**Background**

A data-centre operator is replacing its general-purpose computers. It needs a two-processor server one rack unit high for its 19-inch racks. Staff change drives from the cold aisle and power supplies from the hot aisle while the machine runs. Other work is done with the server drawn forward on its slides.

**Goals**

- Two LGA 4677 processors of 150 W, each clamped with 700 to 950 N, and sixteen DDR5 modules of 5 W.
- Eight 2.5-inch drives, 15 mm high, 8 W each, changed without tools. Their plugs take up to 60 N to mate or part; the finger force must stay under 20 N.
- Two low-profile PCIe cards and two OCP NIC 3.0 modules, 15 W each. Card plugs take up to 40 N to part.
- Either supply carries the whole load alone.
- With 35 °C inlet air and one fan stopped, the air warms by no more than 20 °C.
- Buttons, status lamps and a readable asset label at the front.
- A covered reserve at the front for a later module of 0.3 kg: 110 mm wide, 10 mm high, 70 mm deep.

**Constraints**

- 10,000 servers a year.
- Rack: 482.6 mm over the ears, holes 465.1 mm apart, 450 mm opening, 44.45 mm unit height.
- The racks' outer slides run in a channel 38 mm high on each side of the server.
- At most 700 mm behind the posts' front faces and 40 mm before them, handles included.
- At most 15 kg. Staff may pull it out with 200 N.
- Supplies are the operator's stock: 860 W, 12 V, 54.5 x 40 x 322 mm, with their own fan, latch, keying notch and C14 inlet.
- Outer plastics to UL 94 V-0; radio emission to class A.
- The lid, of 1 mm sheet, and the air duct over the processors are a separate job. The server will not run without them.

## Design

## What one rack unit leaves

I set the body at 437 x 43.4 x 597 mm. Floor and lid take 1 mm each, so 41.4 mm is left inside. A 40 mm fan, a 40 mm supply and an upright memory module (top at 39.5 mm) fit. A card 68.9 mm high has to lie flat, so it plugs sideways into a riser.

Load: 2 x 150 + 16 x 5 + 8 x 8 + 4 x 15 + 11 for the chipset = 515 W. With fans at working speed and conversion losses I plan for 640 W, or 53 A at 12 V. With six fans at their full 30 W the sum is 695 W, which leaves 165 W of one supply for conversion losses.

## Where everything lies

From front to rear: drives, backplane, fans, processors between memory, then cards above network modules. The power section runs along the right wall.

| Choice | Taken | Alternative at the brief's limits | Why it loses |
|---|---|---|---|
| Processors | Side by side, 294 mm with memory | In line, cards still behind | One more memory slot length, 146 mm: 765 mm behind the posts, against 700 |
| Drives | Three columns of two, two columns of one | Four columns of two | The free column is 79.4 mm wide; the reserve needs 110 |
| Fans | A row behind the drives | In the rear wall | Six fans (240 mm) and two network bays (157 mm) need 397 mm; 322 is free beside the supplies |
| Seating a drive | Lever | Push by hand | 60 N, against 20 |

The reserve lies above the two single drives, on a folded shelf.

## Seating a drive with one finger

Each drive is screwed between the arms of a moulded carrier, 70.1 mm apart. The lever is 58 mm long from pivot to tip. As it closes, its heel, 8.4 mm from the pivot, hooks behind a window in the bay wall and draws the plug home: 60 x 8.4 / 58 = 9 N at the tip, before friction. As it opens, a toe pries on the bay's front at up to 10 mm from the pivot: 60 x 10 / 58 = 10 N. The toe moves the carrier about 5 mm, and the plug is 4.7 mm deep.

A rocking catch holds the lever shut, and a torsion spring throws the lever out when the catch is moved. A lug on the carrier's nose stops on the front frame, or on the top plate's edge at the last bay, so a hard shove does not end in the backplane.

For radio noise, a 0.5 mm steel grille backs the plastic front, and each carrier has a perforated spring-steel shield with fingers that touch the bay walls.

## Clamping a processor without guessing the torque

Four studs rise from a steel back plate through the board. Each sink nut bottoms on a spacer, so spring travel sets the load, not the screwdriver. The springs have 1.8 mm wire, 8 mm mean diameter and 2.5 active coils, and are pressed from 13.2 to 10.75 mm. Each gives 81,500 x 1.8⁴ x 2.45 / (8 x 8³ x 2.5) = 205 N; four give 820 N.

The back plate spans 102 mm between studs. With the load spread over the 81 mm socket, the moment at the capacitor window is about 12,300 N mm. Over 69 x 3.5² / 6 = 141 mm³ that is 87 MPa, low for S355. Film and plate take 3.75 of the 4 mm under the board.

The processor clips to its sink in a carrier, and both go down together. Two guide pins off the socket's middle let the carrier down one way only; the processor itself must be set into the carrier by its corner mark.

## Getting 640 W out

A 15 °C rise needs 640 / (1.15 x 1,005 x 15) = 0.037 m³/s; 20 °C needs 0.028. I use six counter-rotating fans, 40 x 40 x 56 mm, each 33 CFM (15.6 l/s) free and 1,700 Pa shut. With one stopped, the others must each pass 5.5 l/s for the 20 °C limit. Foam between the fans and beside the power section stops air from running back to the inlets.

Each sink spreads heat from a copper plate through three flat heat pipes along a 114 mm base, under fins at 2.6 mm pitch.

## Materials and processes at 10,000 a year

| Pieces | Material | Process | What it asks |
|---|---|---|---|
| Tray, top plate, posts, front grille, cages, brackets, rails, ears | Galvanised steel DX51D, 0.5 to 2 mm | Progressive die; the tray's last folds on a brake | Holes clear of bends, reliefs at folds |
| Front frame, carriers, levers, catches, buttons | PC-ABS V0 | Injection moulding | Draft, even walls, slides for side holes |
| Lens, light pipes, processor carriers | PC V0 | Injection moulding | Draft; openings under hooks |
| Handles | Aluminium A380 | Die casting, drilling, tapping | Draft, solid feet |
| Shields, rail latches | Stainless spring steel 301 | Stamping | Bend radii to suit hard strip |
| Back plates | S355, zinc-plated | Blanking, drilling | Stud holes narrower than the plate is thick |
| Sink bases | Aluminium 6063-T6, nickel-plated | Extrusion, sawing, machining | Pipe grooves along the profile |
| Sink nuts | PPS-GF40 | Moulding, tapping | A pilot hole |
| Sink fins, contact plates | Aluminium 1050, copper | Stamping, soldering | Flanges that set the fins' pitch |
| Bolsters, power cover | Stainless steel 304 and 430 | Stamping | Holes clear of bends |
| Insulating films | PC V0 | Steel-rule die | Flat outlines |
| Springs | Spring steel | Coiling | Mean diameter over four times the wire |
| Riser pulls | PP V0 | Moulding, heat staking | Pegs long enough to form heads |
| Fan mounts | Silicone | Moulding | Small undercuts only |
| Seals and baffles | Flame-retardant foam | Steel-rule die | One thickness each |
| Boards | FR4 | Laminated, drilled, soldered | Room round screws |

Bought: processors, sockets, memory, drives, fans, supplies, cards, network modules, connectors, lamps, heat pipes, pins and fasteners.

## Building from the floor up

1. Press standoffs, nuts and rail studs into the tray.
2. Build the drive cage with its front and set it in.
3. Screw on the backplane while there is room behind it.
4. Add the fan bracket, network bays and supply cage, and rivet the chassis together.
5. Fit the power board, then the motherboard with its socket plates, slid back to the rear wall.
6. Lower the sinks with their processors; add memory, fans, foam and cables.
7. Fit the power cover, risers and network modules.
8. Hook on the rails; screw on ears and handles; slide in supplies and loaded carriers.

## Check against the brief

| Target | Verdict |
|---|---|
| Rack sizes | Met: 482.6 mm, holes 465.1; 448 mm over the rails, 43.4 high; slide channels 38 high. The rails end 320 mm behind the front and the risers lie behind that, so the operator must still say how far the slides draw out |
| Depth | Met: 618.5 mm behind the post faces, 32 before them |
| Mass, 15 kg | Not shown yet: I estimate 12 kg without lid and duct, of which supplies, drives and fans are 2 x 1.05 + 8 x 0.15 + 6 x 0.11 = 4 kg. The lid adds about 437 x 475 x 1 mm x 7.85 g/cm³ = 1.6 kg and the later module 0.3, which leaves 1.1 kg for the duct and for errors; the whole must be weighed |
| Processors, memory, drives, cards, modules | Places met; the motherboard's fast data lanes are still to be routed |
| Clamp 700 to 950 N | 820 N at nominal sizes; to be tested, since 0.1 mm of height error changes it by 33 N |
| Drive force under 20 N | 9 to 10 N before friction; to be tested |
| Drives changed without tools | Missed for a bare drive: a spare already in a carrier goes in without tools, but moving a carrier to a new drive takes a screwdriver. Snap-in pins in place of the screws are still to be worked out, and the model doesn't have them: fingers must free them, they must fit the 1.6 mm between carrier and bay wall, and they must pass a test against the plug's 60 N |
| Parting a card plug, 40 N | To be tested: the riser's pull is a thin loop that must curl up round a sheet edge |
| One supply carries all | Met by rating if conversion losses stay under 165 W: 695 W with the fans at full speed, against 860; the bays, 55.3 x 40.2 mm, take the stock supplies; the power board's converters are still to be designed, as are the circuits for changing supplies and drives while the machine runs |
| 20 °C rise, one fan stopped | To be tested. I estimate 450 Pa at 36 l/s, with 750 available from five fans |
| 200 N pull | Ear met: 100 N x 6.3 mm / (33 x 2² / 6) = 29 MPa, against a tensile strength of at least 270; threads in the sheet collars to be tested |
| Front controls and label | Met: three buttons, five lamps on the panel board behind their light guides, pull-out tag |
| Reserve | Met: 130 x 16.9 x 84 mm behind an 11.2 mm high opening. An unbroken grille would shut it, so the part behind the blank is slit round and hangs on ten tabs about 1 mm wide; a screwdriver twists it out. The tabs' stumps leave at least 10.4 mm for the 10 mm module. An optical drive is too long |
| V-0 outer plastics | Not shown yet: the grades' listings must give V-0 down to 0.8 mm, the front frame's thickness round the blank |
| Class A emission | To be tested |

Weak spots to mend before release:

- The air's narrowest sections are small, about 3,400 mm² in front and 2,800 behind, so the fans work against high pressure. If the air test fails, the grille and rear wall need wider openings.
- The fans have no flaps, so a stopped one leaks air back, and no key, so one can be fitted backwards. The bracket needs a key, and flaps too if the leak costs the 20 °C.
- The back plate clears the floor by 0.25 mm, and the clamp bows it by about 5 x 820 x 102³ / (384 x 210,000 x 279) = 0.2 mm, so it may touch. A 3 mm plate would bow 0.3 mm in a gap of 0.75, at 119 MPa; the studs' grip in it is to be worked out.
- The riser pulls show only an 8 mm lip to lift by; they need a longer loop.

design.py (build123d, millimetres) builds the pieces and their assembly, and ends with product, the parts list, where each made piece names the folder of its shop programs. Its other words: bodies: what moves as one, the first standing still; joins: how the copies of a body hold; joints: a tree, each at 0 in the pose drawn; stops: copies that meet at the end of a range; followers: pushed along until they touch; springs: their two ends; cables: drawn only; order: each copy with the way it comes from, and how far; show: about six seconds of the product at work; limbs: a latch, tab or flap that bends as part of its piece; yearly: how many are made in a year; spec: the ratings, loads, sizes and flows of such a product. Part 1 of 3:

FILE: design.py
"""1U dual-socket rack server, lid off. The front face is y = 0; air runs toward +y."""
from build123d import *


# Chassis
WIDTH, DEPTH, HEIGHT = 437, 597, 43.4
T, THIN, BEND_R = 1, 0.8, 1                                  # galvanised sheet and its inner radius
SIDE, MID = WIDTH / 2, HEIGHT / 2
WALL_TOP, RIM = 39.5, HEIGHT - T                             # the lid lies on the hems, at RIM
HEMS = {-1: [(126, 362), (384, 430), (452, 582)], 1: [(126, 272)]}
LID_SLOTS = (373, 441)
RIVET_HOLE, RIVET_HEAD = 2.6, 3.7
TOP_DEPTH = 122.5
TOP_VENT_Y, TOP_VENT_PITCH = 18.5, 8
TOP_VENTS = [(-191.5, 3), (-144, 1), (-120, 9), (-32, 9), (57.5, 16)]      # first slot, count
DIMPLES = [(x, y) for x in (-205, -159.5) for y in (19, 79)]
DIMPLE_DEPTH = 2
SHELF_RIVET = (189, 78.5)
FLOOR_RIBS, CORNER_RIVETS = (231, 272, 410, 456), [(DEPTH - 9, z) for z in (13, 27)]
REAR_VENT_PITCH, REAR_VENTS = 5.8, [((-4, 4), range(6)), ((-3, 3), range(3, 6)), (range(-2, 3), [3]), ((-6, -5), range(2))]      # columns and rows

# Rack 19, 1U
PANEL, RACK_HOLES = 482.6, 465.1
EAR_T, EAR_H, RAIL_T, RAIL_H, RAIL_SPAN = 2, 33, 1.2, 38, (4, 320)
EAR_SCREWS, RAIL_SCREWS, NUT_HOLE = (20, 48), (140, 196), 5.4
RAIL_STUDS, STUD_NECK, KEYHOLE = (262, 306), 5, 6.5
LATCH_RIVETS, LATCH_ROOT, LATCH_TIP = (212, 222), 230, 299
HANDLE_X, HANDLE_W, HANDLE_REACH, HANDLE_SCREWS, HANDLE_TAP = 225, 7.5, 30, (-12, 12), 7.5
FOOT_X = 2                                                   # of the handle's screws, outboard of its bow

# Drive bays
BAY_PITCH, BAY_W, POST_W = 88.4, 79.4, 9
BAY_X = [BAY_PITCH * i for i in range(-2, 3)]
POST_X = [x + BAY_PITCH / 2 for x in BAY_X[:4]]               # the last post is the short one
ROW_Z, BAY_TOPS = (1.25, 17.45), (17.3, 33.6)
BAYS = [(x, z) for x in BAY_X[:3] for z in ROW_Z] + [(x, ROW_Z[0]) for x in BAY_X[3:]]
GUIDE_Y, GUIDE_Z, GUIDE_REACH = (36, 63, 97), (16.7, 32.9), 4
RIB_Y, RIB_L, RIB_Z = 64, 78, (12.3, 28.5)                    # they centre a carrier before it meets the guides
HEEL_WINDOW, HEEL_WINDOWS = (7.4, 6.8), [(8.4, z + 7) for z in ROW_Z]
POST_RIVETS, POST_PEG, POST_FEET, WALL_RIVETS = (6.3, 62.5, 110), 16, (30, 90), (80, 110)
FACE_T, GRILLE_T, FRAME_SCREW_Z, SCREW_POCKET = 2, 0.5, 5.8, 1
FRAME_T = FACE_T + GRILLE_T                                  # a plastic face on a steel grille
FRAME_SCREWS = [(x, FRAME_SCREW_Z) for x in POST_X[:3]] + [(POST_X[3], FRAME_SCREW_Z + 1)]
SLIM_X, SLIM_Z, SLIM_W, SLIM_H, SLIM_T, SLIM_HOOK = 117.5, 32.6, 129, 13.2, 1.2, (9.25, 5.8)
SLIM_VENTS, SLIM_ENDS = (12, 9), (-57.5, 57.5)               # pitch and count
TAG_X, TAG_W, TAG_Z, TAG_T = -182.25, 31.5, RIM - 1.7, 1.4
DETENT_W, DETENT_Y, DETENT_BEND = 2, (1.5, 17), 2.5
BUTTONS = {"Power button": (206, 35, 8), "Reset button": (195.5, 35, 6), "Locate button": (187.5, 33, 3.4)}      # x, z, diameter
BUTTON_PLAY, SWITCH_TRAVEL = 0.3, 0.3
BUTTON_TRAVEL = BUTTON_PLAY + SWITCH_TRAVEL
LENS_X, LENS_Z, LAMP_PITCH = 200, 25.5, 4.3
PANEL_BOARD_Y, PANEL_SCREWS, PANEL_PLUG = 7.5, [(187, 38.5), (212.7, 21.5)], (199, 30)

# Carrier, about the middle of its bay and its underside
DRIVE_W, DRIVE_L, DRIVE_H, DRIVE_Y = 69.85, 100.45, 15, 17    # 2.5-inch drive, SFF-8201
DRIVE_ROOM = DRIVE_W + 0.25                                  # between the arms: the widest drive of that standard
DRIVE_HOLES, HOLE_Z = [DRIVE_Y + DRIVE_L - d for d in (14, 90.6)], 3
PLUG_X, PLUG_Z, PLUG_DEPTH = 4.8, 3.5, 4.7                   # SFF-8223: off centre toward the power contacts
HALF, CARRIER_H, NOSE, CROSS_Y, ARM_END, FOOT_H = 38.1, 15.4, -8, (12.6, 14.1), 118, 5.4
FLAT_HEAD, FLAT_HOLE = 4.7, 3.3                              # small-head countersunk screws M3
LEVER_PIVOT, CATCH_PIVOT, PIN_D = (-33, 5.5), (24.5, 7), 2
LEVER_OPEN, CATCH_OPEN, LEVER_END = 50, 9.5, 23.5
LEVER_FREE, EJECT = 14, 5.3                                  # the toe meets the frame at this angle, and pries the plug apart
HEEL_BACK = [(-2.5, 4), (-8.4, 0.9)]                         # from the pivot, root and tip
CELL_W, CELL_H, CELL_PITCH = 14, 6, (12.3, 7.1)
HUB_Z, CATCH_TOP, HEEL_Z, SPINE_TOP = (1.7, 9.8), 9.2, 4, 7
LEVER_COIL, CATCH_COIL = (0.5, 1.5, 0.55, 1935, (5.5, 8.2)), (0.9, 1.9, 0.95, 1140, (5.5, 7.1))      # wire, radius, pitch, degrees, legs
PIPE_X, PIPE_Z, PIPE_SIZE = 35.8, (6.5, 11), (1.4, 1.8)
POCKET, VENT, LANE = (-5, 76.2, 12.8), (-3, 40, 11.6), (35.5, 2.4, 14)      # middle, width, height
LANE_FRONT, CELL_FIELD = -6.5, (-5.7, 53, 13.2)
SHIELD_T, SHIELD_R, SHIELD_PEGS, FINGER_Z = 0.15, 0.9, (-28, 28), (12.3, 15.1)      # hard strip, bent at six thicknesses
STAKE_H = 0.6
DRAFT = 0.6

# Backplane
BACKPLANE_Y, BACKPLANE_T = 120.5, 3
SIDE_SCREWS = {-1: [(-211, 12), (-211, 36)], 1: [(211, 18)]}
BACKPLANE_SCREWS = [(x, z) for x in POST_X[:3] for z in (12, 36)] + [(POST_X[3], 11)] + SIDE_SCREWS[-1] + SIDE_SCREWS[1]
MOLEX_X, DATA_PLUGS, BUS_PLUG = (-59.5, 27.5), [(x + 4.5, 28) for x in POST_X[::2]], (108, 34)

# Fans: 40 x 40 x 56, holes 32 apart
FAN, FAN_L, FAN_HOLES, FAN_PITCH = 40, 56, 32, 48.6
FAN_X, FAN_Y, FAN_Z = [-177.5 + FAN_PITCH * i for i in range(6)], 189, MID
FAN_GAPS = [x + FAN_PITCH / 2 for x in FAN_X[:-1]]
FAN_GAP = 3                                                  # between a fan and the bracket's walls; its lead passes there
FAN_WALLS = [FAN_Y + s * (FAN_L / 2 + FAN_GAP + T / 2) for s in (-1, 1)]
FAN_POST, FAN_POST_H = (-209, 178), 35
FOAM_T, SEAL_T = 10, 12                                      # a seal is squeezed between two fans

# Motherboard
BOARD_Z, BOARD_T, SMALL_BOARD_T = 5, 2, 1.6
GRIP = 0.04                                                  # of a slot's contacts on a card's edge
DECK = BOARD_Z + BOARD_T
MIRROR_X = -60                                               # risers and network bays mirror about it
BOARD_OUTLINE = [(-214.5, 240, 2), (101, 240, 2), (101, 477, 2), (8.5, 477, 2), (8.5, 594.5, 2), (-128.5, 594.5, 2), (-128.5, 477, 2), (-214.5, 477, 2)]
BOARD_SCREWS = [(-208, 247), (-67, 256), (95, 247), (95, 358), (-208, 440), (95, 469), (-120, 560), (0, 560)]
CPU_X, CPU_Y = (-142.2, 8), 341
STUDS = [(x, y) for x in (-29.3, 29.3) for y in (-51, 51)]
DIMM_X = [c + s * (46.1 + 7.6 * i) for c in CPU_X for s in (-1, 1) for i in range(4)]
DIMM_Y, DIMM_L, DIMM_H, DIMM_T = 339.5, 133.35, 31.25, 1.27   # DDR5, 288 contacts
FILM, BACK_T, BOLSTER_T, SPACER_H = 0.25, 3.5, 1.5, 15
CAPACITOR_Y = -15                                            # a cluster under the socket
GUIDE_PINS, GUIDE_D = [(-35.2, -20), (35.2, -20)], 3          # off the middle: the processor fits one way only
CLIP_Y, CLIP_W = 41, 2.8
SOCKET_WINDOW, CAPACITOR_WINDOW = ((62.5, 83), [(0, 0)]), ((9, 15), [(0, CAPACITOR_Y)])
CPU_TOP, SLUG_T, BASE_T, SINK_W, SINK_L = DECK + 8, 1.5, 4.5, 78, 114
BASE_Z, BOLSTER_TOP = CPU_TOP + SLUG_T, DECK + FILM + BOLSTER_T
PIPES_X, SEAT_D, SEAT_DEPTH, SPACER_HOLE = (-11, 0, 11), 9.75, 3, 6.2      # a seat grips its spring's end coil
FIN_T, FIN_PITCH, FIN_H, FIN_ROOF = 0.3, 2.6, 19.3, 78
LONG_FINS, SHORT_FINS = (110, 14), (78, 9)                    # length, count
NUT_NOSE, NUT_H, NUT_SOCKET = 5, 8.5, 2.8
NUT_Z = BOLSTER_TOP + SPACER_H + NUT_NOSE
SINK_SPRING_Z = BASE_Z + BASE_T - SEAT_DEPTH
SINK_SPRING, PIN_SPRING = (9.8, 1.8, NUT_Z - SINK_SPRING_Z), (4.4, 0.5, 5)      # outside, wire, fitted length
TILT_Y, TILT_D, TILT_HOLE, TILT_R, TILT_FOOT = 44, 1.6, 1.55, 2.5, BOLSTER_TOP + 0.5
TILT_PATH = [(35, TILT_FOOT), (35, 41), (21, 26), (21, TILT_FOOT)]
TILT_HOLES = [(s * x, y) for s in (-1, 1) for x, _ in (TILT_PATH[0], TILT_PATH[-1]) for y in (-TILT_Y, TILT_Y)]
CHIPSET_SINK, CHIPSET_FIN, CHIPSET_FINS = (51, 50, 2.5), (1.2, 11.5), (4, 10)          # base; a fin; pitch and count
CHIPSET, CHIPSET_PINS, PIN_HOLE = (MIRROR_X, 535), [(-22.3, -19), (22.3, 19)], 3.2
SERIAL_Z, SERIAL_HEADER_Y = 33, 570
PORTS = {"lan": -112, "vga": MIRROR_X, "usb": (-25, -7)}
PORT_HOLE, PORT_PEGS = 3.2, [(x, 589.6) for x in (PORTS["vga"] - 12.5, PORTS["vga"] + 12.5)] + [(x, 589.9) for x in (PORTS["lan"] - 6.35, PORTS["lan"] + 6.35)]

ATX, EPS, PMBUS = (88.5, 325), [(92, 375), (92, 440)], (92, 268)                   # the supplies' plugs
HEADER_Y, DATA_X, PANEL_X, BUS_X = 245, FAN_GAPS[2:4], FAN_GAPS[4], FAN_GAPS[1]

# Left riser and network bay
RISER_TOP, RISER_WALL, RISER_BOARD_X, SLOT_Y = HEIGHT - 1, -88, -93, 506.5
RISER_SCREWS = [(-211.5, 591), (-83, 591)]
TONGUE, TONGUE_Z = (-95.3, 430), DECK + 30
RISER_STANDOFFS = [(SLOT_Y - 54, 29), (SLOT_Y + 54, 29)]
PULL, PULL_PEGS, PULL_PEG, PULL_DEPTH = (-140, 567), [(x, y) for x in (-13, 13) for y in (-8, 8)], 2.5, 0.7
CARD_EDGE, CARD_Z, CARD_AXIS, CARD_H, CARD_FRONT = -98.3, 36.2, 29.7, 68.9, 447      # PCIe, low profile
CARD_TAB, CARD_SCREW_Y = -206.5, 602.5
BRACKET_L, BRACKET_W, BRACKET_T = 120, 18.4, 0.9             # PCIe, full-height bracket
FINGERS_W, FINGERS_Z, KEY_Y, KEY_W = 84.4, (DECK + 3.5, DECK + 11.5), 30, 1.9      # PCIe x16
NIC_X, NIC_Z, NIC_W, NIC_L, NIC_SCREW = -171, BOARD_Z + 1.3, 76, 115, (43.5, 12)        # OCP NIC 3.0, straddle mount
NIC_ROOF, NIC_RIVETS = 19, [(x, y) for x in (-33, 33) for y in (492, 580)]
SFP_CAGE, SFP_BORE, SFP_DEPTH = (14.5, 9.5), (14, 8.95), 48.8      # SFP cage
CARD_PORTS = [(CARD_EDGE - x, CARD_Z - (SMALL_BOARD_T + SFP_CAGE[1]) / 2) for x in (45, 28)]

# Power section
PSU_W, PSU_H, PSU_FRONT, PSU_EDGE_X, PSU_EDGE_Z = 54.5, 40, 275, 6, 9.8
CAGE_X, CAGE_FRONT, CAGE_BACK = (104.3, SIDE - T), 282, DEPTH - 1.5
CAGE_MID = sum(CAGE_X) / 2
PSU_SOCKET_Y = (254, PSU_FRONT - 3)
INLET, INLET_SIZE, INLET_DEPTH = (-1, 28), (28, 20), 20
PSU_KEY = (-15, 287)                                         # a tab of the floor, in a notch of the supply
PSU_X = (CAGE_MID - 28.15, CAGE_MID + 28.15)
BEADS = [CAGE_MID + d for d in (-42, -15.5, 15.5, 42)]
ROOF_TABS, DIVIDER_TABS, CAGE_RIVETS, PSU_LATCH_Y = (299, 378, 473), (320, 440, 540), (335, 455, 575), 578
ROOF_SLOT_Y, ROOF_NOTCHES = 494, (412, 550)
PSU_WINDOW, PSU_LATCH_OPEN = ((7, 9), [(PSU_LATCH_Y - 2.8, 25)]), 3.6
POWER_BOARD, POWER_SCREWS = ((122, 211), (144, 268)), [(x, y) for x in (127, 206) for y in (149, 240)]
MAIN_PLUG, CPU_PLUGS, DRIVE_PLUG, PMBUS_PLUG = (141, 200), [(160, 232), (183, 232)], (150, 156), (160, 203)
COVER_SCREWS, COVER_TABS = [(114.5, 151), (114.5, 222)], (170, 240)
COVER_X, BAFFLE_Y, BAFFLE_T = (108.5, SIDE - 5), 168, 8

# Harness: the main bundle's way, and its wires by ATX pin, row under row
BUNDLE_WAY = [(136, 238, 31), (113, 249, 32), (96, 262, 33), (87, 286, 34)]
BUNDLE = [(1, 2, 12), (21, 13, 9, 10, 11), (4, 22, 16, 8, 3), (6, 23, 5, 7, 15), (17, 18, 19, 24)]
WIRE_COLOURS = {"#f07018": (1, 2, 12, 13), "#d01818": (4, 6, 21, 22, 23), "#e8c818": (10, 11), "#5a3a8a": (9,), "green": (16,), "grey": (8,)}
LEAD, PLUG_TOP, FOAM_X = 2, DECK + 12.8, 97.8

CUT = Mode.SUBTRACT
UP, DOWN, FRONT, BACK, LEFT, RIGHT = (0, 0, 1), (0, 0, -1), (0, -1, 0), (0, 1, 0), (-1, 0, 0), (1, 0, 0)
WAY = {"x": RIGHT, "y": BACK, "z": UP}


# Features that many pieces share

def across(axis, at):
    """The sketch plane square to an axis; it shows (y, z), (x, z) or (x, y)."""
    return {"x": Plane.YZ.offset(at), "y": Plane.XZ.offset(-at), "z": Plane.XY.offset(at)}[axis]


def facing(at, way, along=None):
    return Plane(at, x_dir=along, z_dir=way).location


def around(middle, size):
    return middle - size / 2, middle + size / 2


def grid(middle, pitch, count):
    return [middle + pitch * (i - (count - 1) / 2) for i in range(count)]


def mirrored(x):
    return 2 * MIRROR_X - x


def outline(points, mode=Mode.ADD):
    """A polygon in the open sketch; a third number rounds that corner."""
    with BuildSketch() as shape:
        with BuildLine():
            FilletPolyline([p[:2] for p in points], radius=[(*p, 0)[2] for p in points], close=True)
        make_face()
    add(shape.sketch, mode=mode)


def block(x, y, z, mode=Mode.ADD):
    with Locations(tuple(sum(span) / 2 for span in (x, y, z))):
        Box(*[abs(b - a) for a, b in (x, y, z)], mode=mode)


def prism(axis, span, points, mode=Mode.ADD, draft=0):
    with BuildSketch(across(axis, span[0])) as section:
        outline(points)
    push(section, axis, span, mode, draft)


def push(section, axis, span, mode, draft=0):
    way = Vector(WAY[axis]) * (1 if span[1] > span[0] else -1)
    faces = [f if f.normal_at().dot(way) > 0 else -f for f in section.sketch.faces()]
    extrude(faces, abs(span[1] - span[0]), taper=draft, mode=mode)


def rods(axis, span, d, places, mode=Mode.ADD, draft=0):
    with BuildSketch(across(axis, span[0])) as section:
        with Locations(places):
            Circle(d / 2)
    push(section, axis, span, mode, draft)


def holes(axis, span, d, places, draft=0):
    rods(axis, span, d, places, CUT, draft)


def pads(axis, span, size, places, r=0, mode=Mode.ADD, draft=0):
    with BuildSketch(across(axis, span[0])) as section:
        with Locations(places):
            RectangleRounded(*size, r) if r else Rectangle(*size)
    push(section, axis, span, mode, draft)


def windows(axis, span, size, places, r=0.5, draft=0):
    pads(axis, span, size, places, r, CUT, draft)


def bent(axis, span, path, t=T, r=BEND_R):
    """A strip of sheet, folded along its middle line."""
    points = [Vector(p) for p in path]
    normals = [(b - a).normalized().rotate(Axis.Z, 90) for a, b in zip(points, points[1:])]
    sides = {1: [], -1: []}
    for p, a, b in zip(points, normals[:1] + normals, normals + normals[-1:]):
        turn = a.cross(b).Z
        for s, side in sides.items():
            corner = p + (a + b) * (s * t / 2 / (1 + a.dot(b)))
            side.append((corner.X, corner.Y, 0 if a == b else r if s * turn > 0 else r + t))
    prism(axis, span, sides[1] + sides[-1][::-1])


def stakes(axis, start, grip, d, head, places, staked):
    """Moulded pegs through a sheet: with their heads melted down, or as they leave the mould."""
    rods(axis, (start, start + grip + (0 if staked else STAKE_H * (head / d) ** 2)), d, places)
    if staked:
        rods(axis, (start + grip, start + grip + STAKE_H), head, places)


def turned(profile):
    """A round piece about z, from its (radius, z) half section."""
    with BuildSketch(Plane.XZ) as section:
        Polygon(profile, align=None)
    revolve(section.sketch, Axis.Z)


# Forms in sheet: each place lies on the face that the form rises from

def countersinks(places, hole=RIVET_HOLE, head=RIVET_HEAD, t=T):
    with Locations(places):
        CounterSinkHole(hole / 2, head / 2, depth=t, counter_sink_angle=90)


def collars(places, d, h=1.1, t=T):
    with Locations(places):
        Cylinder((d + t) / 2, h, align=(Align.CENTER, Align.CENTER, Align.MIN))
        Cylinder(d / 2, 2 * h + 2 * t, mode=CUT)


def embosses(places, length, width, r, h, t=T):
    with BuildPart() as boss:
        pads("z", (-t, h), (length + 2 * h, width + 2 * h), [(0, 0)], r + h)
        chamfer(boss.edges().group_by(Axis.Z)[-1], h)
    with Locations(places):
        add(boss.part)
        add(boss.part.moved(Pos(0, 0, -t)), mode=CUT)


def lances(places, width, reach, t=T):
    """Tabs that stand square to the sheet; each opening lies toward its place's +y."""
    with Locations(places):
        block(around(0, width), (0, reach), (-t, 0), CUT)
        block(around(0, width), around(0, t), (-t / 2, reach - t / 2))


def bay_wall(x, way, rows=2):
    """Guides and rubbing ribs on a bay's side, which looks toward way."""
    along = (0, way[0], 0)
    lances([facing((x, y, z), way, along) for y in GUIDE_Y for z in GUIDE_Z[:rows]], 12, GUIDE_REACH)
    embosses([facing((x, RIB_Y, z), way, along) for z in RIB_Z[:rows]], RIB_L, 1.2, 0.5, 1.3)


def screw_tab(leg, tip, x, y, z):
    """A tab with a tapped collar, folded square off the front or rear end of a bay's side."""
    inward = 1 if y < TOP_DEPTH / 2 else -1
    bent("z", around(z, 6), [(leg, y + 6 * inward), (leg, y), (tip, y)], r=0.8)
    collars([facing((x, y + inward * T / 2, z), (0, inward, 0))], 2, 0.7)


# Where the fasteners sit: the head's place and the way it looks

NIC_BAYS = (NIC_X, mirrored(NIC_X))
TONGUES = [TONGUE, (mirrored(TONGUE[0]), TONGUE[1])]
REAR_SCREWS = RISER_SCREWS + [(mirrored(x), y) for x, y in RISER_SCREWS]
STANDOFFS = BOARD_SCREWS + TONGUES + POWER_SCREWS + COVER_SCREWS
FLOOR_RIVETS = ([(x, y) for x in POST_X for y in POST_FEET] + [(x, FAN_Y) for x in FAN_GAPS[::2]]
                + [(c + x, y) for c in NIC_BAYS for x, y in NIC_RIVETS])
floor_rivets = [facing((x, y, 0), DOWN) for x, y in FLOOR_RIVETS]
wall_rivets = [facing((s * SIDE, y, MID), (s, 0, 0)) for s in (-1, 1) for y in WALL_RIVETS]
top_rivets = [facing((x, y, HEIGHT), UP) for x, y in [(x, y) for x in POST_X[:3] for y in POST_RIVETS] + [SHELF_RIVET]]
cage_floor_rivets = [facing((CAGE_X[0] - 5, y, 0), DOWN) for y in CAGE_RIVETS]
cage_wall_rivets = [facing((SIDE, y, 33), RIGHT) for y in CAGE_RIVETS]
cage_rear_rivets = [facing((CAGE_X[0] - 6, DEPTH - T, z), FRONT) for z in (26, 34)]
corner_rivets = [facing((-SIDE, y, z), LEFT) for y, z in CORNER_RIVETS]
cage_rivets = cage_floor_rivets + cage_wall_rivets + cage_rear_rivets


def far_side(rivets):
    return [place * Location((0, 0, -T - THIN), (180, 0, 0)) for place in rivets]

# Chassis

def make_tray():
    wall, rear, ledge, tab = SIDE - T / 2, DEPTH - T / 2, RISER_TOP - 1.5 * T, 1.5 * T + 0.04 - SIDE
    back, gap = (DEPTH - T, DEPTH), (CARD_TAB - 1.5, RISER_WALL + 1)
    with BuildPart() as tray:
        bent("y", (0, DEPTH - 3), [(-wall, WALL_TOP), (-wall, T / 2), (wall, T / 2), (wall, WALL_TOP)])
        block((CAGE_X[0] + T, SIDE - 3), (DEPTH - 3, DEPTH), (0, T))
        for s, hems in HEMS.items():
            block(around(s * wall, T), (DEPTH - 3, DEPTH), (3, WALL_TOP))
            for start, end in hems:
                with BuildSketch(across("y", start)):
                    with Locations((s * (SIDE - 1.8), RIM - 8)):
                        SlotOverall(16, 3.6, rotation=90)
                        SlotOverall(14, 1.6, rotation=90, mode=CUT)
                        Rectangle(4, 9, align=(Align.CENTER, Align.MAX), mode=CUT)
                extrude(amount=start - end)
            for d, places in ((4.5, EAR_SCREWS), (NUT_HOLE, RAIL_SCREWS), (STUD_NECK, RAIL_STUDS)):
                holes("x", around(s * wall, T), d, [(y, MID) for y in places])
            for y in LID_SLOTS:
                prism("x", around(s * wall, T), [(y - 3, RIM), (y - 3, 35.5, 1), (y - 11, 35.5, 1), (y - 11, 31.5, 1), (y + 3, 31.5, 1), (y + 3, RIM)], CUT)
        windows("x", around(-wall, T), (HEEL_WINDOW[0] + 1, HEEL_WINDOW[1]), HEEL_WINDOWS)
        # Rear wall: low under the risers, with ledges between them and a tab on the left wall
        bent("x", (-SIDE + 3.5, CAGE_X[0] - T), [(DEPTH - 8, T / 2), (rear, T / 2), (rear, ledge), (DEPTH - 12, ledge)])
        bent("z", (7, 33), [(-SIDE + 8, rear), (tab, rear), (tab, DEPTH - 14)])
        holes("x", around(tab, T), RIVET_HOLE, CORNER_RIVETS)
        for span in (gap, [mirrored(x) for x in gap]):
            block(span, (DEPTH - 13, DEPTH), (19.5, HEIGHT), CUT)
        windows("y", back, (NIC_W - 4, 20), [(x, NIC_Z + 7.1) for x in NIC_BAYS])
        windows("y", back, (NIC_W + 0.6, 1.9), [(x, NIC_Z) for x in NIC_BAYS], 0.3)
        windows("y", back, (4.2, 4.2), [(MIRROR_X + REAR_VENT_PITCH * i, 6.3 + REAR_VENT_PITCH * j) for columns, rows in REAR_VENTS for i in columns for j in rows])
        windows("y", back, (20, 10), [(MIRROR_X, SERIAL_Z)], 2)
        windows("y", back, (32, 13.5), [(PORTS["vga"], DECK + 6.25)], 1)
        windows("y", back, (17, 20), [(PORTS["lan"], DECK + 9.5)])
        windows("y", back, (15, 8), [(x, DECK + 3.7) for x in PORTS["usb"]])
        holes("y", back, 3.2, [(MIRROR_X + x, SERIAL_Z) for x in (-12.5, 12.5)])
        collars([facing((x, y, ledge - T / 2), DOWN) for x, y in REAR_SCREWS], 3)
        collars([facing((x + NIC_SCREW[0], DEPTH - T, NIC_SCREW[1]), FRONT) for x in NIC_BAYS], 3)
        holes("z", (0, T), 4.2, STANDOFFS + [FAN_POST])
        windows("z", (0, T), (1.4, 12.6), [(CAGE_MID, y) for y in DIVIDER_TABS] + [(COVER_X[1], y) for y in COVER_TABS], 0.3)
        for length, x in ((196, -50), (88, 104)):                                      # their gaps are staggered
            embosses([facing((MIRROR_X + x * (-1) ** i, y, T), UP, RIGHT) for i, y in enumerate(FLOOR_RIBS)], length, 10, 2, 2)
        embosses([facing((CAGE_MID + 5, BAFFLE_Y, T), UP, RIGHT)], 82, 3, 1, 3.4)      # shuts the way under the power board
        embosses([facing((SIDE - T, BAFFLE_Y, 18.5), LEFT, UP)], 20, 3, 1, 3)          # shuts the way beside its cover
        lances([facing((x + PSU_KEY[0], PSU_KEY[1], T), UP, RIGHT) for x in PSU_X], 12, 4)
        countersinks(floor_rivets + wall_rivets + corner_rivets + cage_rivets)
    return tray.part


def make_top_plate():
    leg, top = SIDE - 1.5 * T, (RIM, HEIGHT)
    with BuildPart() as plate:
        bent("y", (0, BACKPLANE_Y - 3), [(-leg, 2.1), (-leg, HEIGHT - T / 2), (leg, HEIGHT - T / 2), (leg, 2.1)])
        block((-leg + 2.5, leg - 2.5), (BACKPLANE_Y - 3, TOP_DEPTH), top)
        for s, screws in SIDE_SCREWS.items():
            inner = s * (leg - T / 2)
            bay_wall(inner, (-s, 0, 0))
            lances([facing((inner, FRAME_T + T / 2, 36.5), (-s, 0, 0), (0, 0, s))], 5, GUIDE_REACH)      # backs the front frame's end
            collars([facing((inner, y, MID), (-s, 0, 0)) for y in EAR_SCREWS], 4, 1.2)
            holes("x", around(s * leg, T), RIVET_HOLE, [(y, MID) for y in WALL_RIVETS])
            for x, z in screws:
                screw_tab(s * leg, x - s * 3.5, x, BACKPLANE_Y - T / 2, z)
        windows("x", around(-leg, T), HEEL_WINDOW, HEEL_WINDOWS)
        windows("z", top, (3.6, 9.5), [(x + TOP_VENT_PITCH * i, TOP_VENT_Y) for x, n in TOP_VENTS for i in range(n)])
        windows("z", top, (5, 7), [(x, 0) for x, _ in DIMPLES[::2]])
        embosses([facing((x, y, RIM), DOWN, RIGHT) for x, y in DIMPLES], 9, 9, 2.5, DIMPLE_DEPTH)
        holes("z", (RIM - DIMPLE_DEPTH, HEIGHT), 2.1, DIMPLES)
        holes("z", top, 2.3, [(x, POST_PEG) for x in POST_X[:3]])
        windows("z", (HEIGHT - 0.2, HEIGHT), (35, 1.5), [(x, 52) for x in (-175.5, 175.5)], 0)
        countersinks(top_rivets)
    return plate.part


def make_post():
    """Divides two bays; the lever's heel enters the windows of its right leg."""
    leg = (POST_W - T) / 2
    with BuildPart() as post:
        bent("y", (FRAME_T, BACKPLANE_Y - 3), [(-leg, T), (-leg, RIM - T / 2), (leg, RIM - T / 2), (leg, T)], r=0.8)
        for s, y in zip((-1, 1), POST_FEET):
            bay_wall(s * POST_W / 2, (s, 0, 0))
            block(around(s * leg, T), around(y, 13), (T, 3.6), CUT)
            bent("y", around(y, 10), [(s * leg, 6), (s * leg, 1.5 * T), (-s * 3, 1.5 * T)], r=0.8)
        block(around(-leg, T), (FRAME_T, 5.3), (T, 10.3), CUT)
        screw_tab(-leg, 3, 0, FRAME_T + T / 2, FRAME_SCREW_Z)
        for _, z in BACKPLANE_SCREWS[:2]:
            screw_tab(-leg, 3, 0, BACKPLANE_Y - T / 2, z)
        windows("x", around(leg, T), HEEL_WINDOW, HEEL_WINDOWS)
        holes("z", (RIM - T, RIM), RIVET_HOLE, [(0, y) for y in POST_RIVETS])
        holes("z", (T, 2 * T), RIVET_HOLE, [(0, y) for y in POST_FEET])
        rods("z", (RIM, RIM + 0.6), 2, [(0, POST_PEG)])
        holes("z", (RIM - T, RIM - T + 0.6), 2, [(0, POST_PEG)])
    return post.part


def make_short_post():
    """A hat section whose brims are the guides."""
    leg, brim, top = (POST_W - T) / 2, (POST_W - T) / 2 + GUIDE_REACH, GUIDE_Z[0]
    with BuildPart() as post:
        bent("y", (FRAME_T, BACKPLANE_Y - 3), [(-leg, 14.9), (-leg, 1.5 * T), (leg, 1.5 * T), (leg, 14.9)], r=0.8)
        block((-POST_W / 2, 0), (FRAME_T, 5.3), (T, top), CUT)
        for s in (-1, 1):
            bent("y", (GUIDE_Y[0] - 6, 110), [(s * leg, 12), (s * leg, top), (s * brim, top)], r=0.8)
        embosses([facing((s * POST_W / 2, RIB_Y, 9), (s, 0, 0), BACK) for s in (-1, 1)], RIB_L, 1.2, 0.5, 1.3)
        screw_tab(-leg, 3, 0, FRAME_T + T / 2, FRAME_SCREW_Z + 1)
        screw_tab(-leg, 3, 0, BACKPLANE_Y - T / 2, BACKPLANE_SCREWS[6][1])
        windows("x", around(leg, T), HEEL_WINDOW, HEEL_WINDOWS[:1])
        holes("z", (T, 2 * T), RIVET_HOLE, [(0, y) for y in POST_FEET])
    return post.part


def make_slim_shelf():
    """Floor and right wall of the slim bay; its left leg hangs on the post's guides."""
    left, right, floor = POST_X[2] + POST_W / 2 + 0.7, SLIM_X + SLIM_W / 2 + 1.5, SLIM_Z - SLIM_H / 2 - T
    with BuildPart() as shelf:
        bent("y", (24, 108), [(left, 14.5), (left, floor), (right, floor), (right, RIM - T / 2), (SHELF_RIVET[0] + 5, RIM - T / 2)])
        windows("x", around(left, T), (12.6, 1.5), [(y, GUIDE_Z[0]) for y in GUIDE_Y], 0.3)
        holes("z", (RIM - T, RIM), RIVET_HOLE, [SHELF_RIVET])
    return shelf.part


def make_tag_holder():
    span = (RIM - DIMPLE_DEPTH - T, RIM - DIMPLE_DEPTH)
    with BuildPart() as holder:
        pads("z", span, (56, 71), [(TAG_X, 49)], 2)
        windows("z", span, (24, 50), [(TAG_X, 49)], 2)
        holes("z", span, 2.1, DIMPLES)
    return holder.part


def make_service_tag():
    """The pull-out service tag; its wings stop against the dimples, and two sprung nubs click in behind the frame."""
    top = TAG_Z + TAG_T
    with BuildPart() as tag:
        pads("z", (TAG_Z, top), (TAG_W, 76), [(TAG_X, 33)], 1)
        pads("z", (TAG_Z, top), (TAG_W + 12, 8), [(TAG_X, 67)], 1)
        pads("z", (TAG_Z, top), (40, 6), [(TAG_X + 2, -3)], 1)
        pads("z", (TAG_Z, 35.5), (38, 1.6), [(TAG_X + 2, -5.2)], draft=DRAFT)
        for s in (-1, 1):
            edge, (tip, root) = TAG_X + s * TAG_W / 2, DETENT_Y
            slot = [(0, tip - 1), (-DETENT_W - 1, tip - 1), (-DETENT_W - 1, root), (-DETENT_W, root), (-DETENT_W, tip), (0, tip)]
            prism("z", (TAG_Z, top), [(edge + s * x, y) for x, y in slot], CUT)
            prism("z", (TAG_Z, top), [(edge + s * x, tip + y) for x, y in ((0, 0), (1, 1.4), (1, 2), (0, 3.6))])
    return tag.part


LADDERS = [(x, z) for x in POST_X[:3] for z in grid(23.2, 5.6, 5)] + [(POST_X[3], 13)]
HIGH_SLOTS = [(x, 39.3) for x in [x for c in BAY_X[1:3] for x in grid(c, 11.2, 7)] + [BAY_X[0] + 22.4, BAY_X[0] + 33.6]]
LOW_SLOTS = [(x, 22) for x in grid(SLIM_X - 12, 12, 9)]


def front_plate(face, tag_play):
    """What frame and grille share: the bays' mouths, the ladders between them, and the holes of screws and buttons."""
    block(around(0, WIDTH - 4 * T - 0.6), face, (T + 0.2, RIM - 0.3))
    windows("y", face, (BAY_W, 2 * BAY_TOPS[1]), [(x, 0) for x in BAY_X[:3]], 0)
    windows("y", face, (BAY_W, 2 * BAY_TOPS[0]), [(x, 0) for x in BAY_X[3:]], 0)
    windows("y", face, (6.4, 4.2), LADDERS, 0.3)
    windows("y", face, (6.4, 2.6), [(x, 39.3) for x in POST_X[:3]], 0.3)
    block(around(TAG_X, TAG_W + tag_play), face, (TAG_Z - 0.3, RIM), CUT)
    holes("y", face, 2.6, FRAME_SCREWS)
    for x, z, d in BUTTONS.values():
        holes("y", face, d + 0.5, [(x, z)])


def make_front_frame():
    face = (0, FACE_T)
    with BuildPart() as frame:
        front_plate(face, 1)
        windows("y", face, (9.6, 2.6), HIGH_SLOTS, 0.3)
        windows("y", face, (7, 2.2), LOW_SLOTS, 0.3)
        windows("y", (0, SCREW_POCKET), (6.4, 5.6), FRAME_SCREWS, 0.3)
        # Slim bay, with two lugs for the blank's hooks
        windows("y", (0, SLIM_T), (SLIM_W, SLIM_H), [(SLIM_X, SLIM_Z)], 0)
        windows("y", face, (SLIM_W, SLIM_H - 2), [(SLIM_X, SLIM_Z)], 0)
        pads("y", (FACE_T, 9), (1.6, 8), [(x, SLIM_Z) for x in around(SLIM_X, SLIM_W + 1.6)], draft=DRAFT)
        # Control panel
        windows("y", face, (20.6, 5), [(LENS_X, LENS_Z)], 2.4)
        rods("y", (FACE_T, PANEL_BOARD_Y), 4.6, PANEL_SCREWS, draft=DRAFT)
        holes("y", (PANEL_BOARD_Y, 1.5), 1.75, PANEL_SCREWS, DRAFT)
    return frame.part


def make_front_grille():
    """Closes the front against radio noise; the frame's screws clamp it to the posts."""
    face = (FACE_T, FRAME_T)
    with BuildPart() as grille:
        front_plate(face, 3.5)
        windows("y", face, (4.1, 2.6), [(u, z) for x, z in HIGH_SLOTS for u in around(x, 5.2)], 0.3)
        windows("y", face, (3.1, 2.6), [(u, z) for x, z in LOW_SLOTS for u in around(x, 4.2)], 0.3)
        windows("y", face, (3.7, 5), [(SLIM_X + u, SLIM_Z) for u in [u for x in grid(0, *SLIM_VENTS) for u in around(x, 4.8)] + list(SLIM_ENDS)], 0.3)
        windows("y", face, (4.5, 8.6), [(x, SLIM_Z) for x in around(SLIM_X, SLIM_W - 0.7)], 0.3)
        windows("y", face, (30, 0.8), [(x, z) for x in grid(SLIM_X, 31, 4) for z in around(SLIM_Z, SLIM_H - 2)], 0.3)      # between these slits it twists out for a later module
        windows("y", face, (21, 5.4), [(LENS_X, LENS_Z)], 2.5)
        holes("y", face, 4.8, PANEL_SCREWS)
    return grille.part


def make_slim_blank():
    end, (catch, width) = SLIM_W / 2 - 0.2, SLIM_HOOK
    with BuildPart() as blank:
        pads("y", (0, SLIM_T), (2 * end, SLIM_H - 0.4), [(0, 0)])
        windows("y", (0, SLIM_T), (8.6, 5.6), [(x, 0) for x in grid(0, *SLIM_VENTS)], 0.3)
        windows("y", (0, SLIM_T), (4, 5.6), [(x, 0) for x in SLIM_ENDS], 0.3)
        for s in (-1, 1):
            pads("y", (SLIM_T, catch), (1.2, 6), [(s * (end - 0.6), 0)], draft=DRAFT)
            prism("z", around(0, width), [(s * (end + x), catch + y) for x, y in ((-1.1, 0), (0.9, 0), (0.9, 0.4), (-0.4, 2.2), (-1.1, 2.2))])
    return blank.part


def make_button(d):
    """A cap with a flange behind the panel and a stem just short of its switch; its face looks along -y."""
    with BuildPart() as button:
        rods("y", (FRAME_T, -0.7), d, [(0, 0)], draft=DRAFT)
        rods("y", (FRAME_T, FRAME_T + 1), d + 1.6, [(0, 0)])
        if d > 5:
            holes("y", (FRAME_T + 1, 0.6), d - 2.2, [(0, 0)], DRAFT)
        rods("y", (FRAME_T + 1, 0.6), 1.8, [(0, 0)])
        rods("y", (FRAME_T + 1, PANEL_BOARD_Y - 2.5 - BUTTON_PLAY), 1.8, [(0, 0)])
    return button.part


def make_power_button():
    return make_button(BUTTONS["Power button"][2])


def make_reset_button():
    return make_button(BUTTONS["Reset button"][2])


def make_locate_button():
    return make_button(BUTTONS["Locate button"][2])


def make_lens():
    with BuildPart() as lens:
        pads("y", (0.3, FRAME_T), (20.65, 5.05), [(0, 0)], 2.4)
        pads("y", (FRAME_T, FRAME_T + 1), (20.65, 6.6), [(0, 0)], 1)
        rods("y", (FRAME_T + 1, PANEL_BOARD_Y - 1.2), 2.2, [(x, 0) for x in grid(0, LAMP_PITCH, 5)])
        rods("y", (FRAME_T + 1, PANEL_BOARD_Y - 0.1), 1.6, [(x, 2.4) for x in around(0, 3 * LAMP_PITCH)])      # feet on the board
    return lens.part


def make_ear():
    """The right ear, about mid height; the left one is the same, turned over."""
    leg = SIDE + RAIL_T + EAR_T / 2
    with BuildPart() as ear:
        bent("z", around(0, EAR_H), [(PANEL / 2, EAR_T / 2), (leg, EAR_T / 2), (leg, EAR_SCREWS[1] + 8)], EAR_T, 1.6)
        fillet(ear.edges().filter_by(Axis.Y).group_by(Axis.X)[-1], 4)
        with BuildSketch(across("y", 0)):
            with Locations((RACK_HOLES / 2, 0)):
                SlotOverall(9.5, 6.8)
        extrude(amount=-EAR_T, mode=CUT)
        holes("x", around(leg, EAR_T), 4.5, [(y, 0) for y in EAR_SCREWS])
        countersinks([facing((HANDLE_X + FOOT_X, EAR_T, z), BACK) for z in HANDLE_SCREWS], 3.3, 5.6, EAR_T)
    return ear.part


def make_handle():
    """The bow stands inboard of its feet, clear of the rack screw's driver."""
    top, reach = EAR_H / 2, HANDLE_REACH
    with BuildPart() as handle:
        with BuildSketch(Plane.YZ):
            outline([(0, top), (-3, top), (-reach, top - 1.5, 11), (-reach, 1.5 - top, 11), (-3, -top), (0, -top), (0, 8 - top, 1), (-9, 8 - top, 3), (-10, 4.2 - top, 1),
                     (3.4 - reach, 4.8 - top, 7.6), (3.4 - reach, top - 4.8, 7.6), (-10, top - 4.2, 1), (-9, top - 8, 3), (0, top - 8, 1)])
        extrude(amount=HANDLE_W / 2, both=True, taper=2)
        pads("x", (0, FOOT_X + 3.4), (8.4, 6.6), [(-4.2, z) for z in HANDLE_SCREWS], 1, draft=2)
        holes("y", (0, -HANDLE_TAP), 3, [(FOOT_X, z) for z in HANDLE_SCREWS])
    return handle.part


def make_rail():
    """The right inner rail, about mid height."""
    web, edge = SIDE + RAIL_T / 2, (RAIL_H - RAIL_T) / 2
    with BuildPart() as rail:
        bent("y", RAIL_SPAN, [(SIDE + 5.5, -edge), (web, -edge), (web, edge), (SIDE + 5.5, edge)], RAIL_T)
        holes("x", around(web, RAIL_T), 4.5, [(y, 0) for y in EAR_SCREWS + RAIL_SCREWS])
        windows("x", around(web, RAIL_T), (KEYHOLE + STUD_NECK + 0.4, STUD_NECK + 0.4), [(y + KEYHOLE / 2, 0) for y in RAIL_STUDS], STUD_NECK / 2)
        holes("x", around(web, RAIL_T), 8.6, [(y + KEYHOLE, 0) for y in RAIL_STUDS])
        windows("x", around(web, RAIL_T), (12, 18), [(LATCH_TIP - 4.5, 0)], 1)        # takes the latch's tip
        countersinks([facing((SIDE, y, 0), LEFT) for y in LATCH_RIVETS], t=RAIL_T)
    return rail.part


def make_rail_latch():
    """A leaf whose window catches the outer rail's stop when the server is drawn out."""
    root = SIDE + RAIL_T + THIN / 2
    with BuildPart() as latch:
        bent("z", around(0, 16), [(root, 206), (root, LATCH_ROOT), (root + 3.4, 250), (root + 3.4, 292), (root + 2, LATCH_TIP)], THIN, 4)
        holes("x", around(root, THIN), RIVET_HOLE, [(y, 0) for y in LATCH_RIVETS])
        windows("x", around(root + 3.4, THIN), (10, 8), [(280, 0)], 1)
    return latch.part

# Drive carrier

def make_carrier(staked=True):
    """A flange on its nose stops it on the frame; four screws hold the drive between its arms."""
    (front, rear), foot, wall = CROSS_Y, DRIVE_ROOM / 2, HALF - 1.4
    plan = [(-HALF, -3), (-34, NOSE + 3.3), (24, NOSE + 3.3), (24, NOSE), (HALF, NOSE), (HALF, -2), (41, -2), (41, 0), (39.3, 0), (39.3, front - 3), (HALF, rear), (-HALF, rear)]
    root, tip = (Vector(LEVER_PIVOT) + Vector(p).rotate(Axis.Z, -LEVER_OPEN) for p in HEEL_BACK)
    stop = [tuple(tip + (root - tip) * u)[:2] for u in (0.1, 0.85)]
    with BuildPart() as carrier:
        prism("z", (HOLE_Z, 0), plan)
        prism("z", (HOLE_Z, CARRIER_H), plan, draft=DRAFT)
        windows("y", (NOSE, front), POCKET[1:], [(POCKET[0], CARRIER_H / 2)], 0, DRAFT)
        windows("y", (front, rear), VENT[1:], [(VENT[0], CARRIER_H / 2)], 0)
        prism("z", (1, HUB_Z[1]), [*stop, (root.X, stop[1][1]), (root.X, front + 0.5), (stop[0][0], front + 0.5)])      # stops the lever's heel
        # Lane of the light pipe
        windows("z", (0, LANE[2]), (LANE[1], front - LANE_FRONT), [(LANE[0], (front + LANE_FRONT) / 2)], 0, DRAFT)
        windows("z", (CARRIER_H, FOOT_H), (LANE[1], 3), [(LANE[0], front + 1.2)], 0, DRAFT)
        windows("y", (NOSE, -6), PIPE_SIZE, [(PIPE_X, z) for z in PIPE_Z], 0)
        for s in (-1, 1):
            block((s * foot, s * HALF), (rear, ARM_END), (0, FOOT_H))
            pads("z", (FOOT_H, 14.7), (HALF - wall, ARM_END - rear + 1), [(s * (HALF + wall) / 2, (ARM_END + rear - 1) / 2)], draft=DRAFT)
            block((s * foot, s * HALF), (rear, RIB_Y - RIB_L / 2), (FINGER_Z[0] - 0.3, CARRIER_H), CUT)                   # room for the shield's finger
            prism("z", (0, CARRIER_H), [(s * HALF, ARM_END - 5), (s * (HALF - 0.5), ARM_END), (s * HALF, ARM_END)], CUT)
            countersinks([facing((s * HALF, y, HOLE_Z), (s, 0, 0)) for y in DRIVE_HOLES], FLAT_HOLE, FLAT_HEAD, HALF - foot)
        for z, lead in ((0, 1.5), (14.7, -1.5)):                                       # lead-ins for the guides
            prism("x", around(0, BAY_W), [(ARM_END - 5, z), (ARM_END, z + lead), (ARM_END, z)], CUT)
        stakes("y", rear - 0.1, SHIELD_T + 0.1, 2, 3.6, [(x, HOLE_Z) for x in SHIELD_PEGS], staked)
        holes("z", (0, CARRIER_H), PIN_D - 0.02, [LEVER_PIVOT, CATCH_PIVOT])
    return carrier.part


def make_lever():
    """Shutting, its heel hooks behind the edge of the wall's window and draws the drive in; opening, its toe pries on the bay's front."""
    (px, py), back = LEVER_PIVOT, NOSE + 3
    face = [(px - 4, back), (px - 4, back - 0.6), (px - 0.8, NOSE, 3), (LEVER_END, NOSE, 0.5), (LEVER_END, back)]
    heel, toe = [HEEL_BACK[0], (*HEEL_BACK[1], 0.5), (-8.5, -0.9, 0.4), (-3, 0.4)], [(-2.6, -5.2), (-6.3, -7.8, 0.8), (-3.6, -11)]
    hub = [(px + x, py + y, *r) for x, y, *r in [(6.5, -11), (6.5, -1.8), (3, 2.1), (-0.8, 4), *heel, *toe]]
    lip = [(21.6, back - 1), (LEVER_END - 0.1, back - 1), (LEVER_END - 0.1, -3.2), (25.3, -3.2), (25.3, -2.6), (24.2, -1.5), (21.6, -1.5)]
    spine = [(px, back - 1), (22, back - 1), (22, -2), (-20, 2.5), (px, 2.5)]           # carries the thumb's force to the hub
    cell = [(x * CELL_W / 2, z * CELL_H / 2) for x, z in ((1, 0), (0.6, 1), (-0.6, 1), (-1, 0), (-0.6, -1), (0.6, -1))]
    with BuildPart() as lever:
        prism("z", (HEEL_Z, 0), face, draft=DRAFT)
        prism("z", (HEEL_Z, CARRIER_H), face, draft=DRAFT)
        prism("z", (HEEL_Z, HUB_Z[1]), hub, draft=DRAFT)
        prism("z", (HEEL_Z, 12.5), lip, draft=DRAFT)
        prism("z", (HEEL_Z, SPINE_TOP), spine, draft=DRAFT)
        rods("z", (HEEL_Z, HUB_Z[0]), 4.8, [LEVER_PIVOT])
        pads("z", (HUB_Z[1], 12), (2.5, 2), [(px + 5.1, py - 2.8)])                    # the spring's leg bears here
        windows("z", (HUB_Z[1], HEEL_Z), (3.6, 6), [(px + 0.6, py - 6.6)], 1, DRAFT)
        holes("z", (HUB_Z[1], HUB_Z[0]), PIN_D + 0.25, [LEVER_PIVOT])
        with BuildSketch(across("y", NOSE)):
            with Locations([(-26 + CELL_PITCH[0] * i, 3.1 + CELL_PITCH[1] * (j - i % 2 / 2)) for i in range(5) for j in range(3) if j < 2 or i % 2]):
                Polygon(cell)
            with Locations((CELL_FIELD[0], CARRIER_H / 2)):
                Rectangle(*CELL_FIELD[1:], mode=Mode.INTERSECT)
        extrude(amount=-3, mode=CUT)
    return lever.part


def make_catch():
    """A rocker: its tab goes to the right, and its barb leaves the lever's lip."""
    head = [(24.2, -3.35), (24.2, -3.9), (27.3, -6.4), (27.3, -9.6, 0.8), (30.5, -9.6, 0.8), (30.5, -6), (28.4, -3.35)]
    arm = [(25.9, -4.5), (28.3, -4.5), (27.2, 8.5), (25.5, 10), (22.5, 10), (21, CROSS_Y[0]), (19.2, CROSS_Y[0]), (20.5, 8), (20.5, 0.8), (22.75, 0.8), (22.75, 4.4), (25.2, 4.4)]
    with BuildPart() as catch:
        prism("z", (HUB_Z[0], CATCH_TOP), arm, draft=DRAFT)
        prism("z", (HUB_Z[0], 12.8), head, draft=DRAFT)
        pads("z", (CATCH_TOP, 11.5), (1.5, 2.5), [(21.4, 2.2)])                        # the spring's leg bears here
        holes("z", (CATCH_TOP, HUB_Z[0]), PIN_D + 0.25, [CATCH_PIVOT])
    return catch.part


def coil_legs(wire, r, pitch, angle, legs):
    """Root and tip of each leg of a torsion spring."""
    way = Vector(1, 0).rotate(Axis.Z, 180 - angle)
    low, high = Vector(0, -r, 0), way.rotate(Axis.Z, 90) * r + Vector(0, 0, pitch * angle / 360)
    return (low, low + Vector(legs[0], 0, 0)), (high, high + way * legs[1])


def make_legged_coil(coil):
    (wire, r, *_), legs = coil, coil_legs(*coil)
    (inner, outer), (low, high) = around(r, wire + 0.02), (-wire / 2 - 0.01, legs[1][0].Z + wire / 2 + 0.01)
    with BuildPart() as spring:
        turned([(inner, low), (outer, low), (outer, high), (inner, high)])
        for root, tip in legs:
            with BuildSketch(Plane(root, z_dir=tip - root)):
                Circle(wire / 2)
            extrude(amount=(tip - root).length)
    return spring.part


def make_torsion_spring():
    """Swings the lever out."""
    return make_legged_coil(LEVER_COIL)


def make_catch_spring():
    """Holds the catch shut: 3.5 N at its tab, and 5 N when it lets go."""
    return make_legged_coil(CATCH_COIL)


def make_shield():
    """Perforated, with a finger on each side that earths it to the bay; their tips are tucked in."""
    y, rear = CROSS_Y[1] + SHIELD_T / 2, (CROSS_Y[1], CROSS_Y[1] + SHIELD_T)
    finger = [(37.6, y), (40.05, 20.3), (38.3, 23.2)]
    with BuildPart() as shield:
        block(around(0, 68), rear, (0.2, FINGER_Z[1]))
        bent("z", FINGER_Z, [(-x, y) for x, y in finger[::-1]] + finger, SHIELD_T, SHIELD_R)      # the right one also keeps the light pipe in
        windows("y", rear, (3.6, 3.2), [(x, z) for x in grid(VENT[0], 4.2, 9) for z in grid(7.5, 3.8, 3)], 0.3)
        holes("y", rear, 2.2, [(x, HOLE_Z) for x in SHIELD_PEGS])
    return shield.part


def make_light_pipe():
    """Two bars bring the backplane's lamps to the front; the first rung and a lug hold it endwise."""
    side = around(PIPE_X, PIPE_SIZE[0])
    with BuildPart() as pipe:
        for z in PIPE_Z:
            block(side, (NOSE + 0.2, BACKPLANE_Y - 1.5), around(z, PIPE_SIZE[1] + 0.04))
        pads("x", side, (2, PIPE_Z[1] - PIPE_Z[0]), [(y, sum(PIPE_Z) / 2) for y in (LANE_FRONT + 1.2, 20, 55, 96)])
        block(side, (CROSS_Y[1] - 2.2, CROSS_Y[1] - 0.2), (PIPE_Z[1], LANE[2] - 0.4))
    return pipe.part


def make_drive():
    end = DRIVE_Y + DRIVE_L
    with BuildPart() as drive:
        block(around(0, DRIVE_W), (DRIVE_Y, end), (0, DRIVE_H))
        for s in (-1, 1):
            holes("x", (s * DRIVE_W / 2, s * (DRIVE_W / 2 - 3.5)), 3, [(y, HOLE_Z) for y in DRIVE_HOLES])
        block(around(PLUG_X, 46), (end - 5, end), (0, 7), CUT)
        block(around(PLUG_X, 36), (end - 5, end - 0.5), around(PLUG_Z, 1.2))
    return drive.part


def make_drive_socket():
    """SFF-8639 receptacle, with lead-ins."""
    nose = DRIVE_Y + DRIVE_L - PLUG_DEPTH
    with BuildPart() as socket:
        block(around(PLUG_X, 44.6), (nose, BACKPLANE_Y), around(PLUG_Z, 5.4))
        block(around(PLUG_X, 37.4), (nose, nose + 5.5), around(PLUG_Z, 2), CUT)
        chamfer(socket.faces().sort_by(Axis.Y)[0].edges(), 0.8)
    return socket.part


# Boards, bare: each lies on z = 0 with its parts above

def board(points, thickness, drills):
    prism("z", (0, thickness), points)
    for d, places in drills.items():
        holes("z", (0, thickness), d, places)


def rectangle(x, y, r=1):
    return [(x[0], y[0], r), (x[1], y[0], r), (x[1], y[1], r), (x[0], y[1], r)]


def make_motherboard():
    with BuildPart() as pcb:
        board(BOARD_OUTLINE, BOARD_T, {3.4: BOARD_SCREWS + TONGUES + [(c + x, CPU_Y + y) for c in CPU_X for x, y in STUDS],
                                       3: [(CHIPSET[0] + x, CHIPSET[1] + y) for x, y in CHIPSET_PINS], PORT_HOLE: PORT_PEGS})
    return pcb.part


def make_backplane():
    with BuildPart() as pcb:
        board(rectangle(around(0, 429.2), (1.4, 41.5)), BACKPLANE_T, {2.7: BACKPLANE_SCREWS})
        for middle, width, columns in ((-20.5, 17, BAY_X[:1]), (-22.5, 21, BAY_X[1:]), (12.5, 30, BAY_X)):      # the web between them carries the lower drive's lanes
            windows("z", (0, BACKPLANE_T), (width, 7.4), [(x + middle, 13) for x in columns], 1.5)
        windows("z", (0, BACKPLANE_T), (42, 12.5), [(x - 8, 31.8) for x in BAY_X], 1.5)
    return pcb.part


def make_panel_board():
    with BuildPart() as pcb:
        board(rectangle((184, 215.8), (18.5, 41.3)), SMALL_BOARD_T, {2.4: PANEL_SCREWS})
    return pcb.part


def make_power_board():
    with BuildPart() as pcb:
        board(rectangle(*POWER_BOARD, 2), SMALL_BOARD_T, {3.4: POWER_SCREWS})
    return pcb.part


def make_riser_board(rear):
    """About the middle of its fingers; rear is the way that the key lies."""
    tab, (tip, root) = FINGERS_W / 2, FINGERS_Z
    key = around(rear * KEY_Y, KEY_W)
    with BuildPart() as pcb:
        board([(-tab, tip), (key[0], tip), (key[0], root, 0.9), (key[1], root, 0.9), (key[1], tip), (tab, tip), (tab, root, 1),
               (59, root, 1), (59, 40.6, 1), (-59, 40.6, 1), (-59, root, 1), (-tab, root, 1)],
              SMALL_BOARD_T, {3.4: [(y - SLOT_Y, z) for y, z in RISER_STANDOFFS]})
    return pcb.part


def make_left_riser_board():
    return make_riser_board(-1)


def make_right_riser_board():
    return make_riser_board(1)
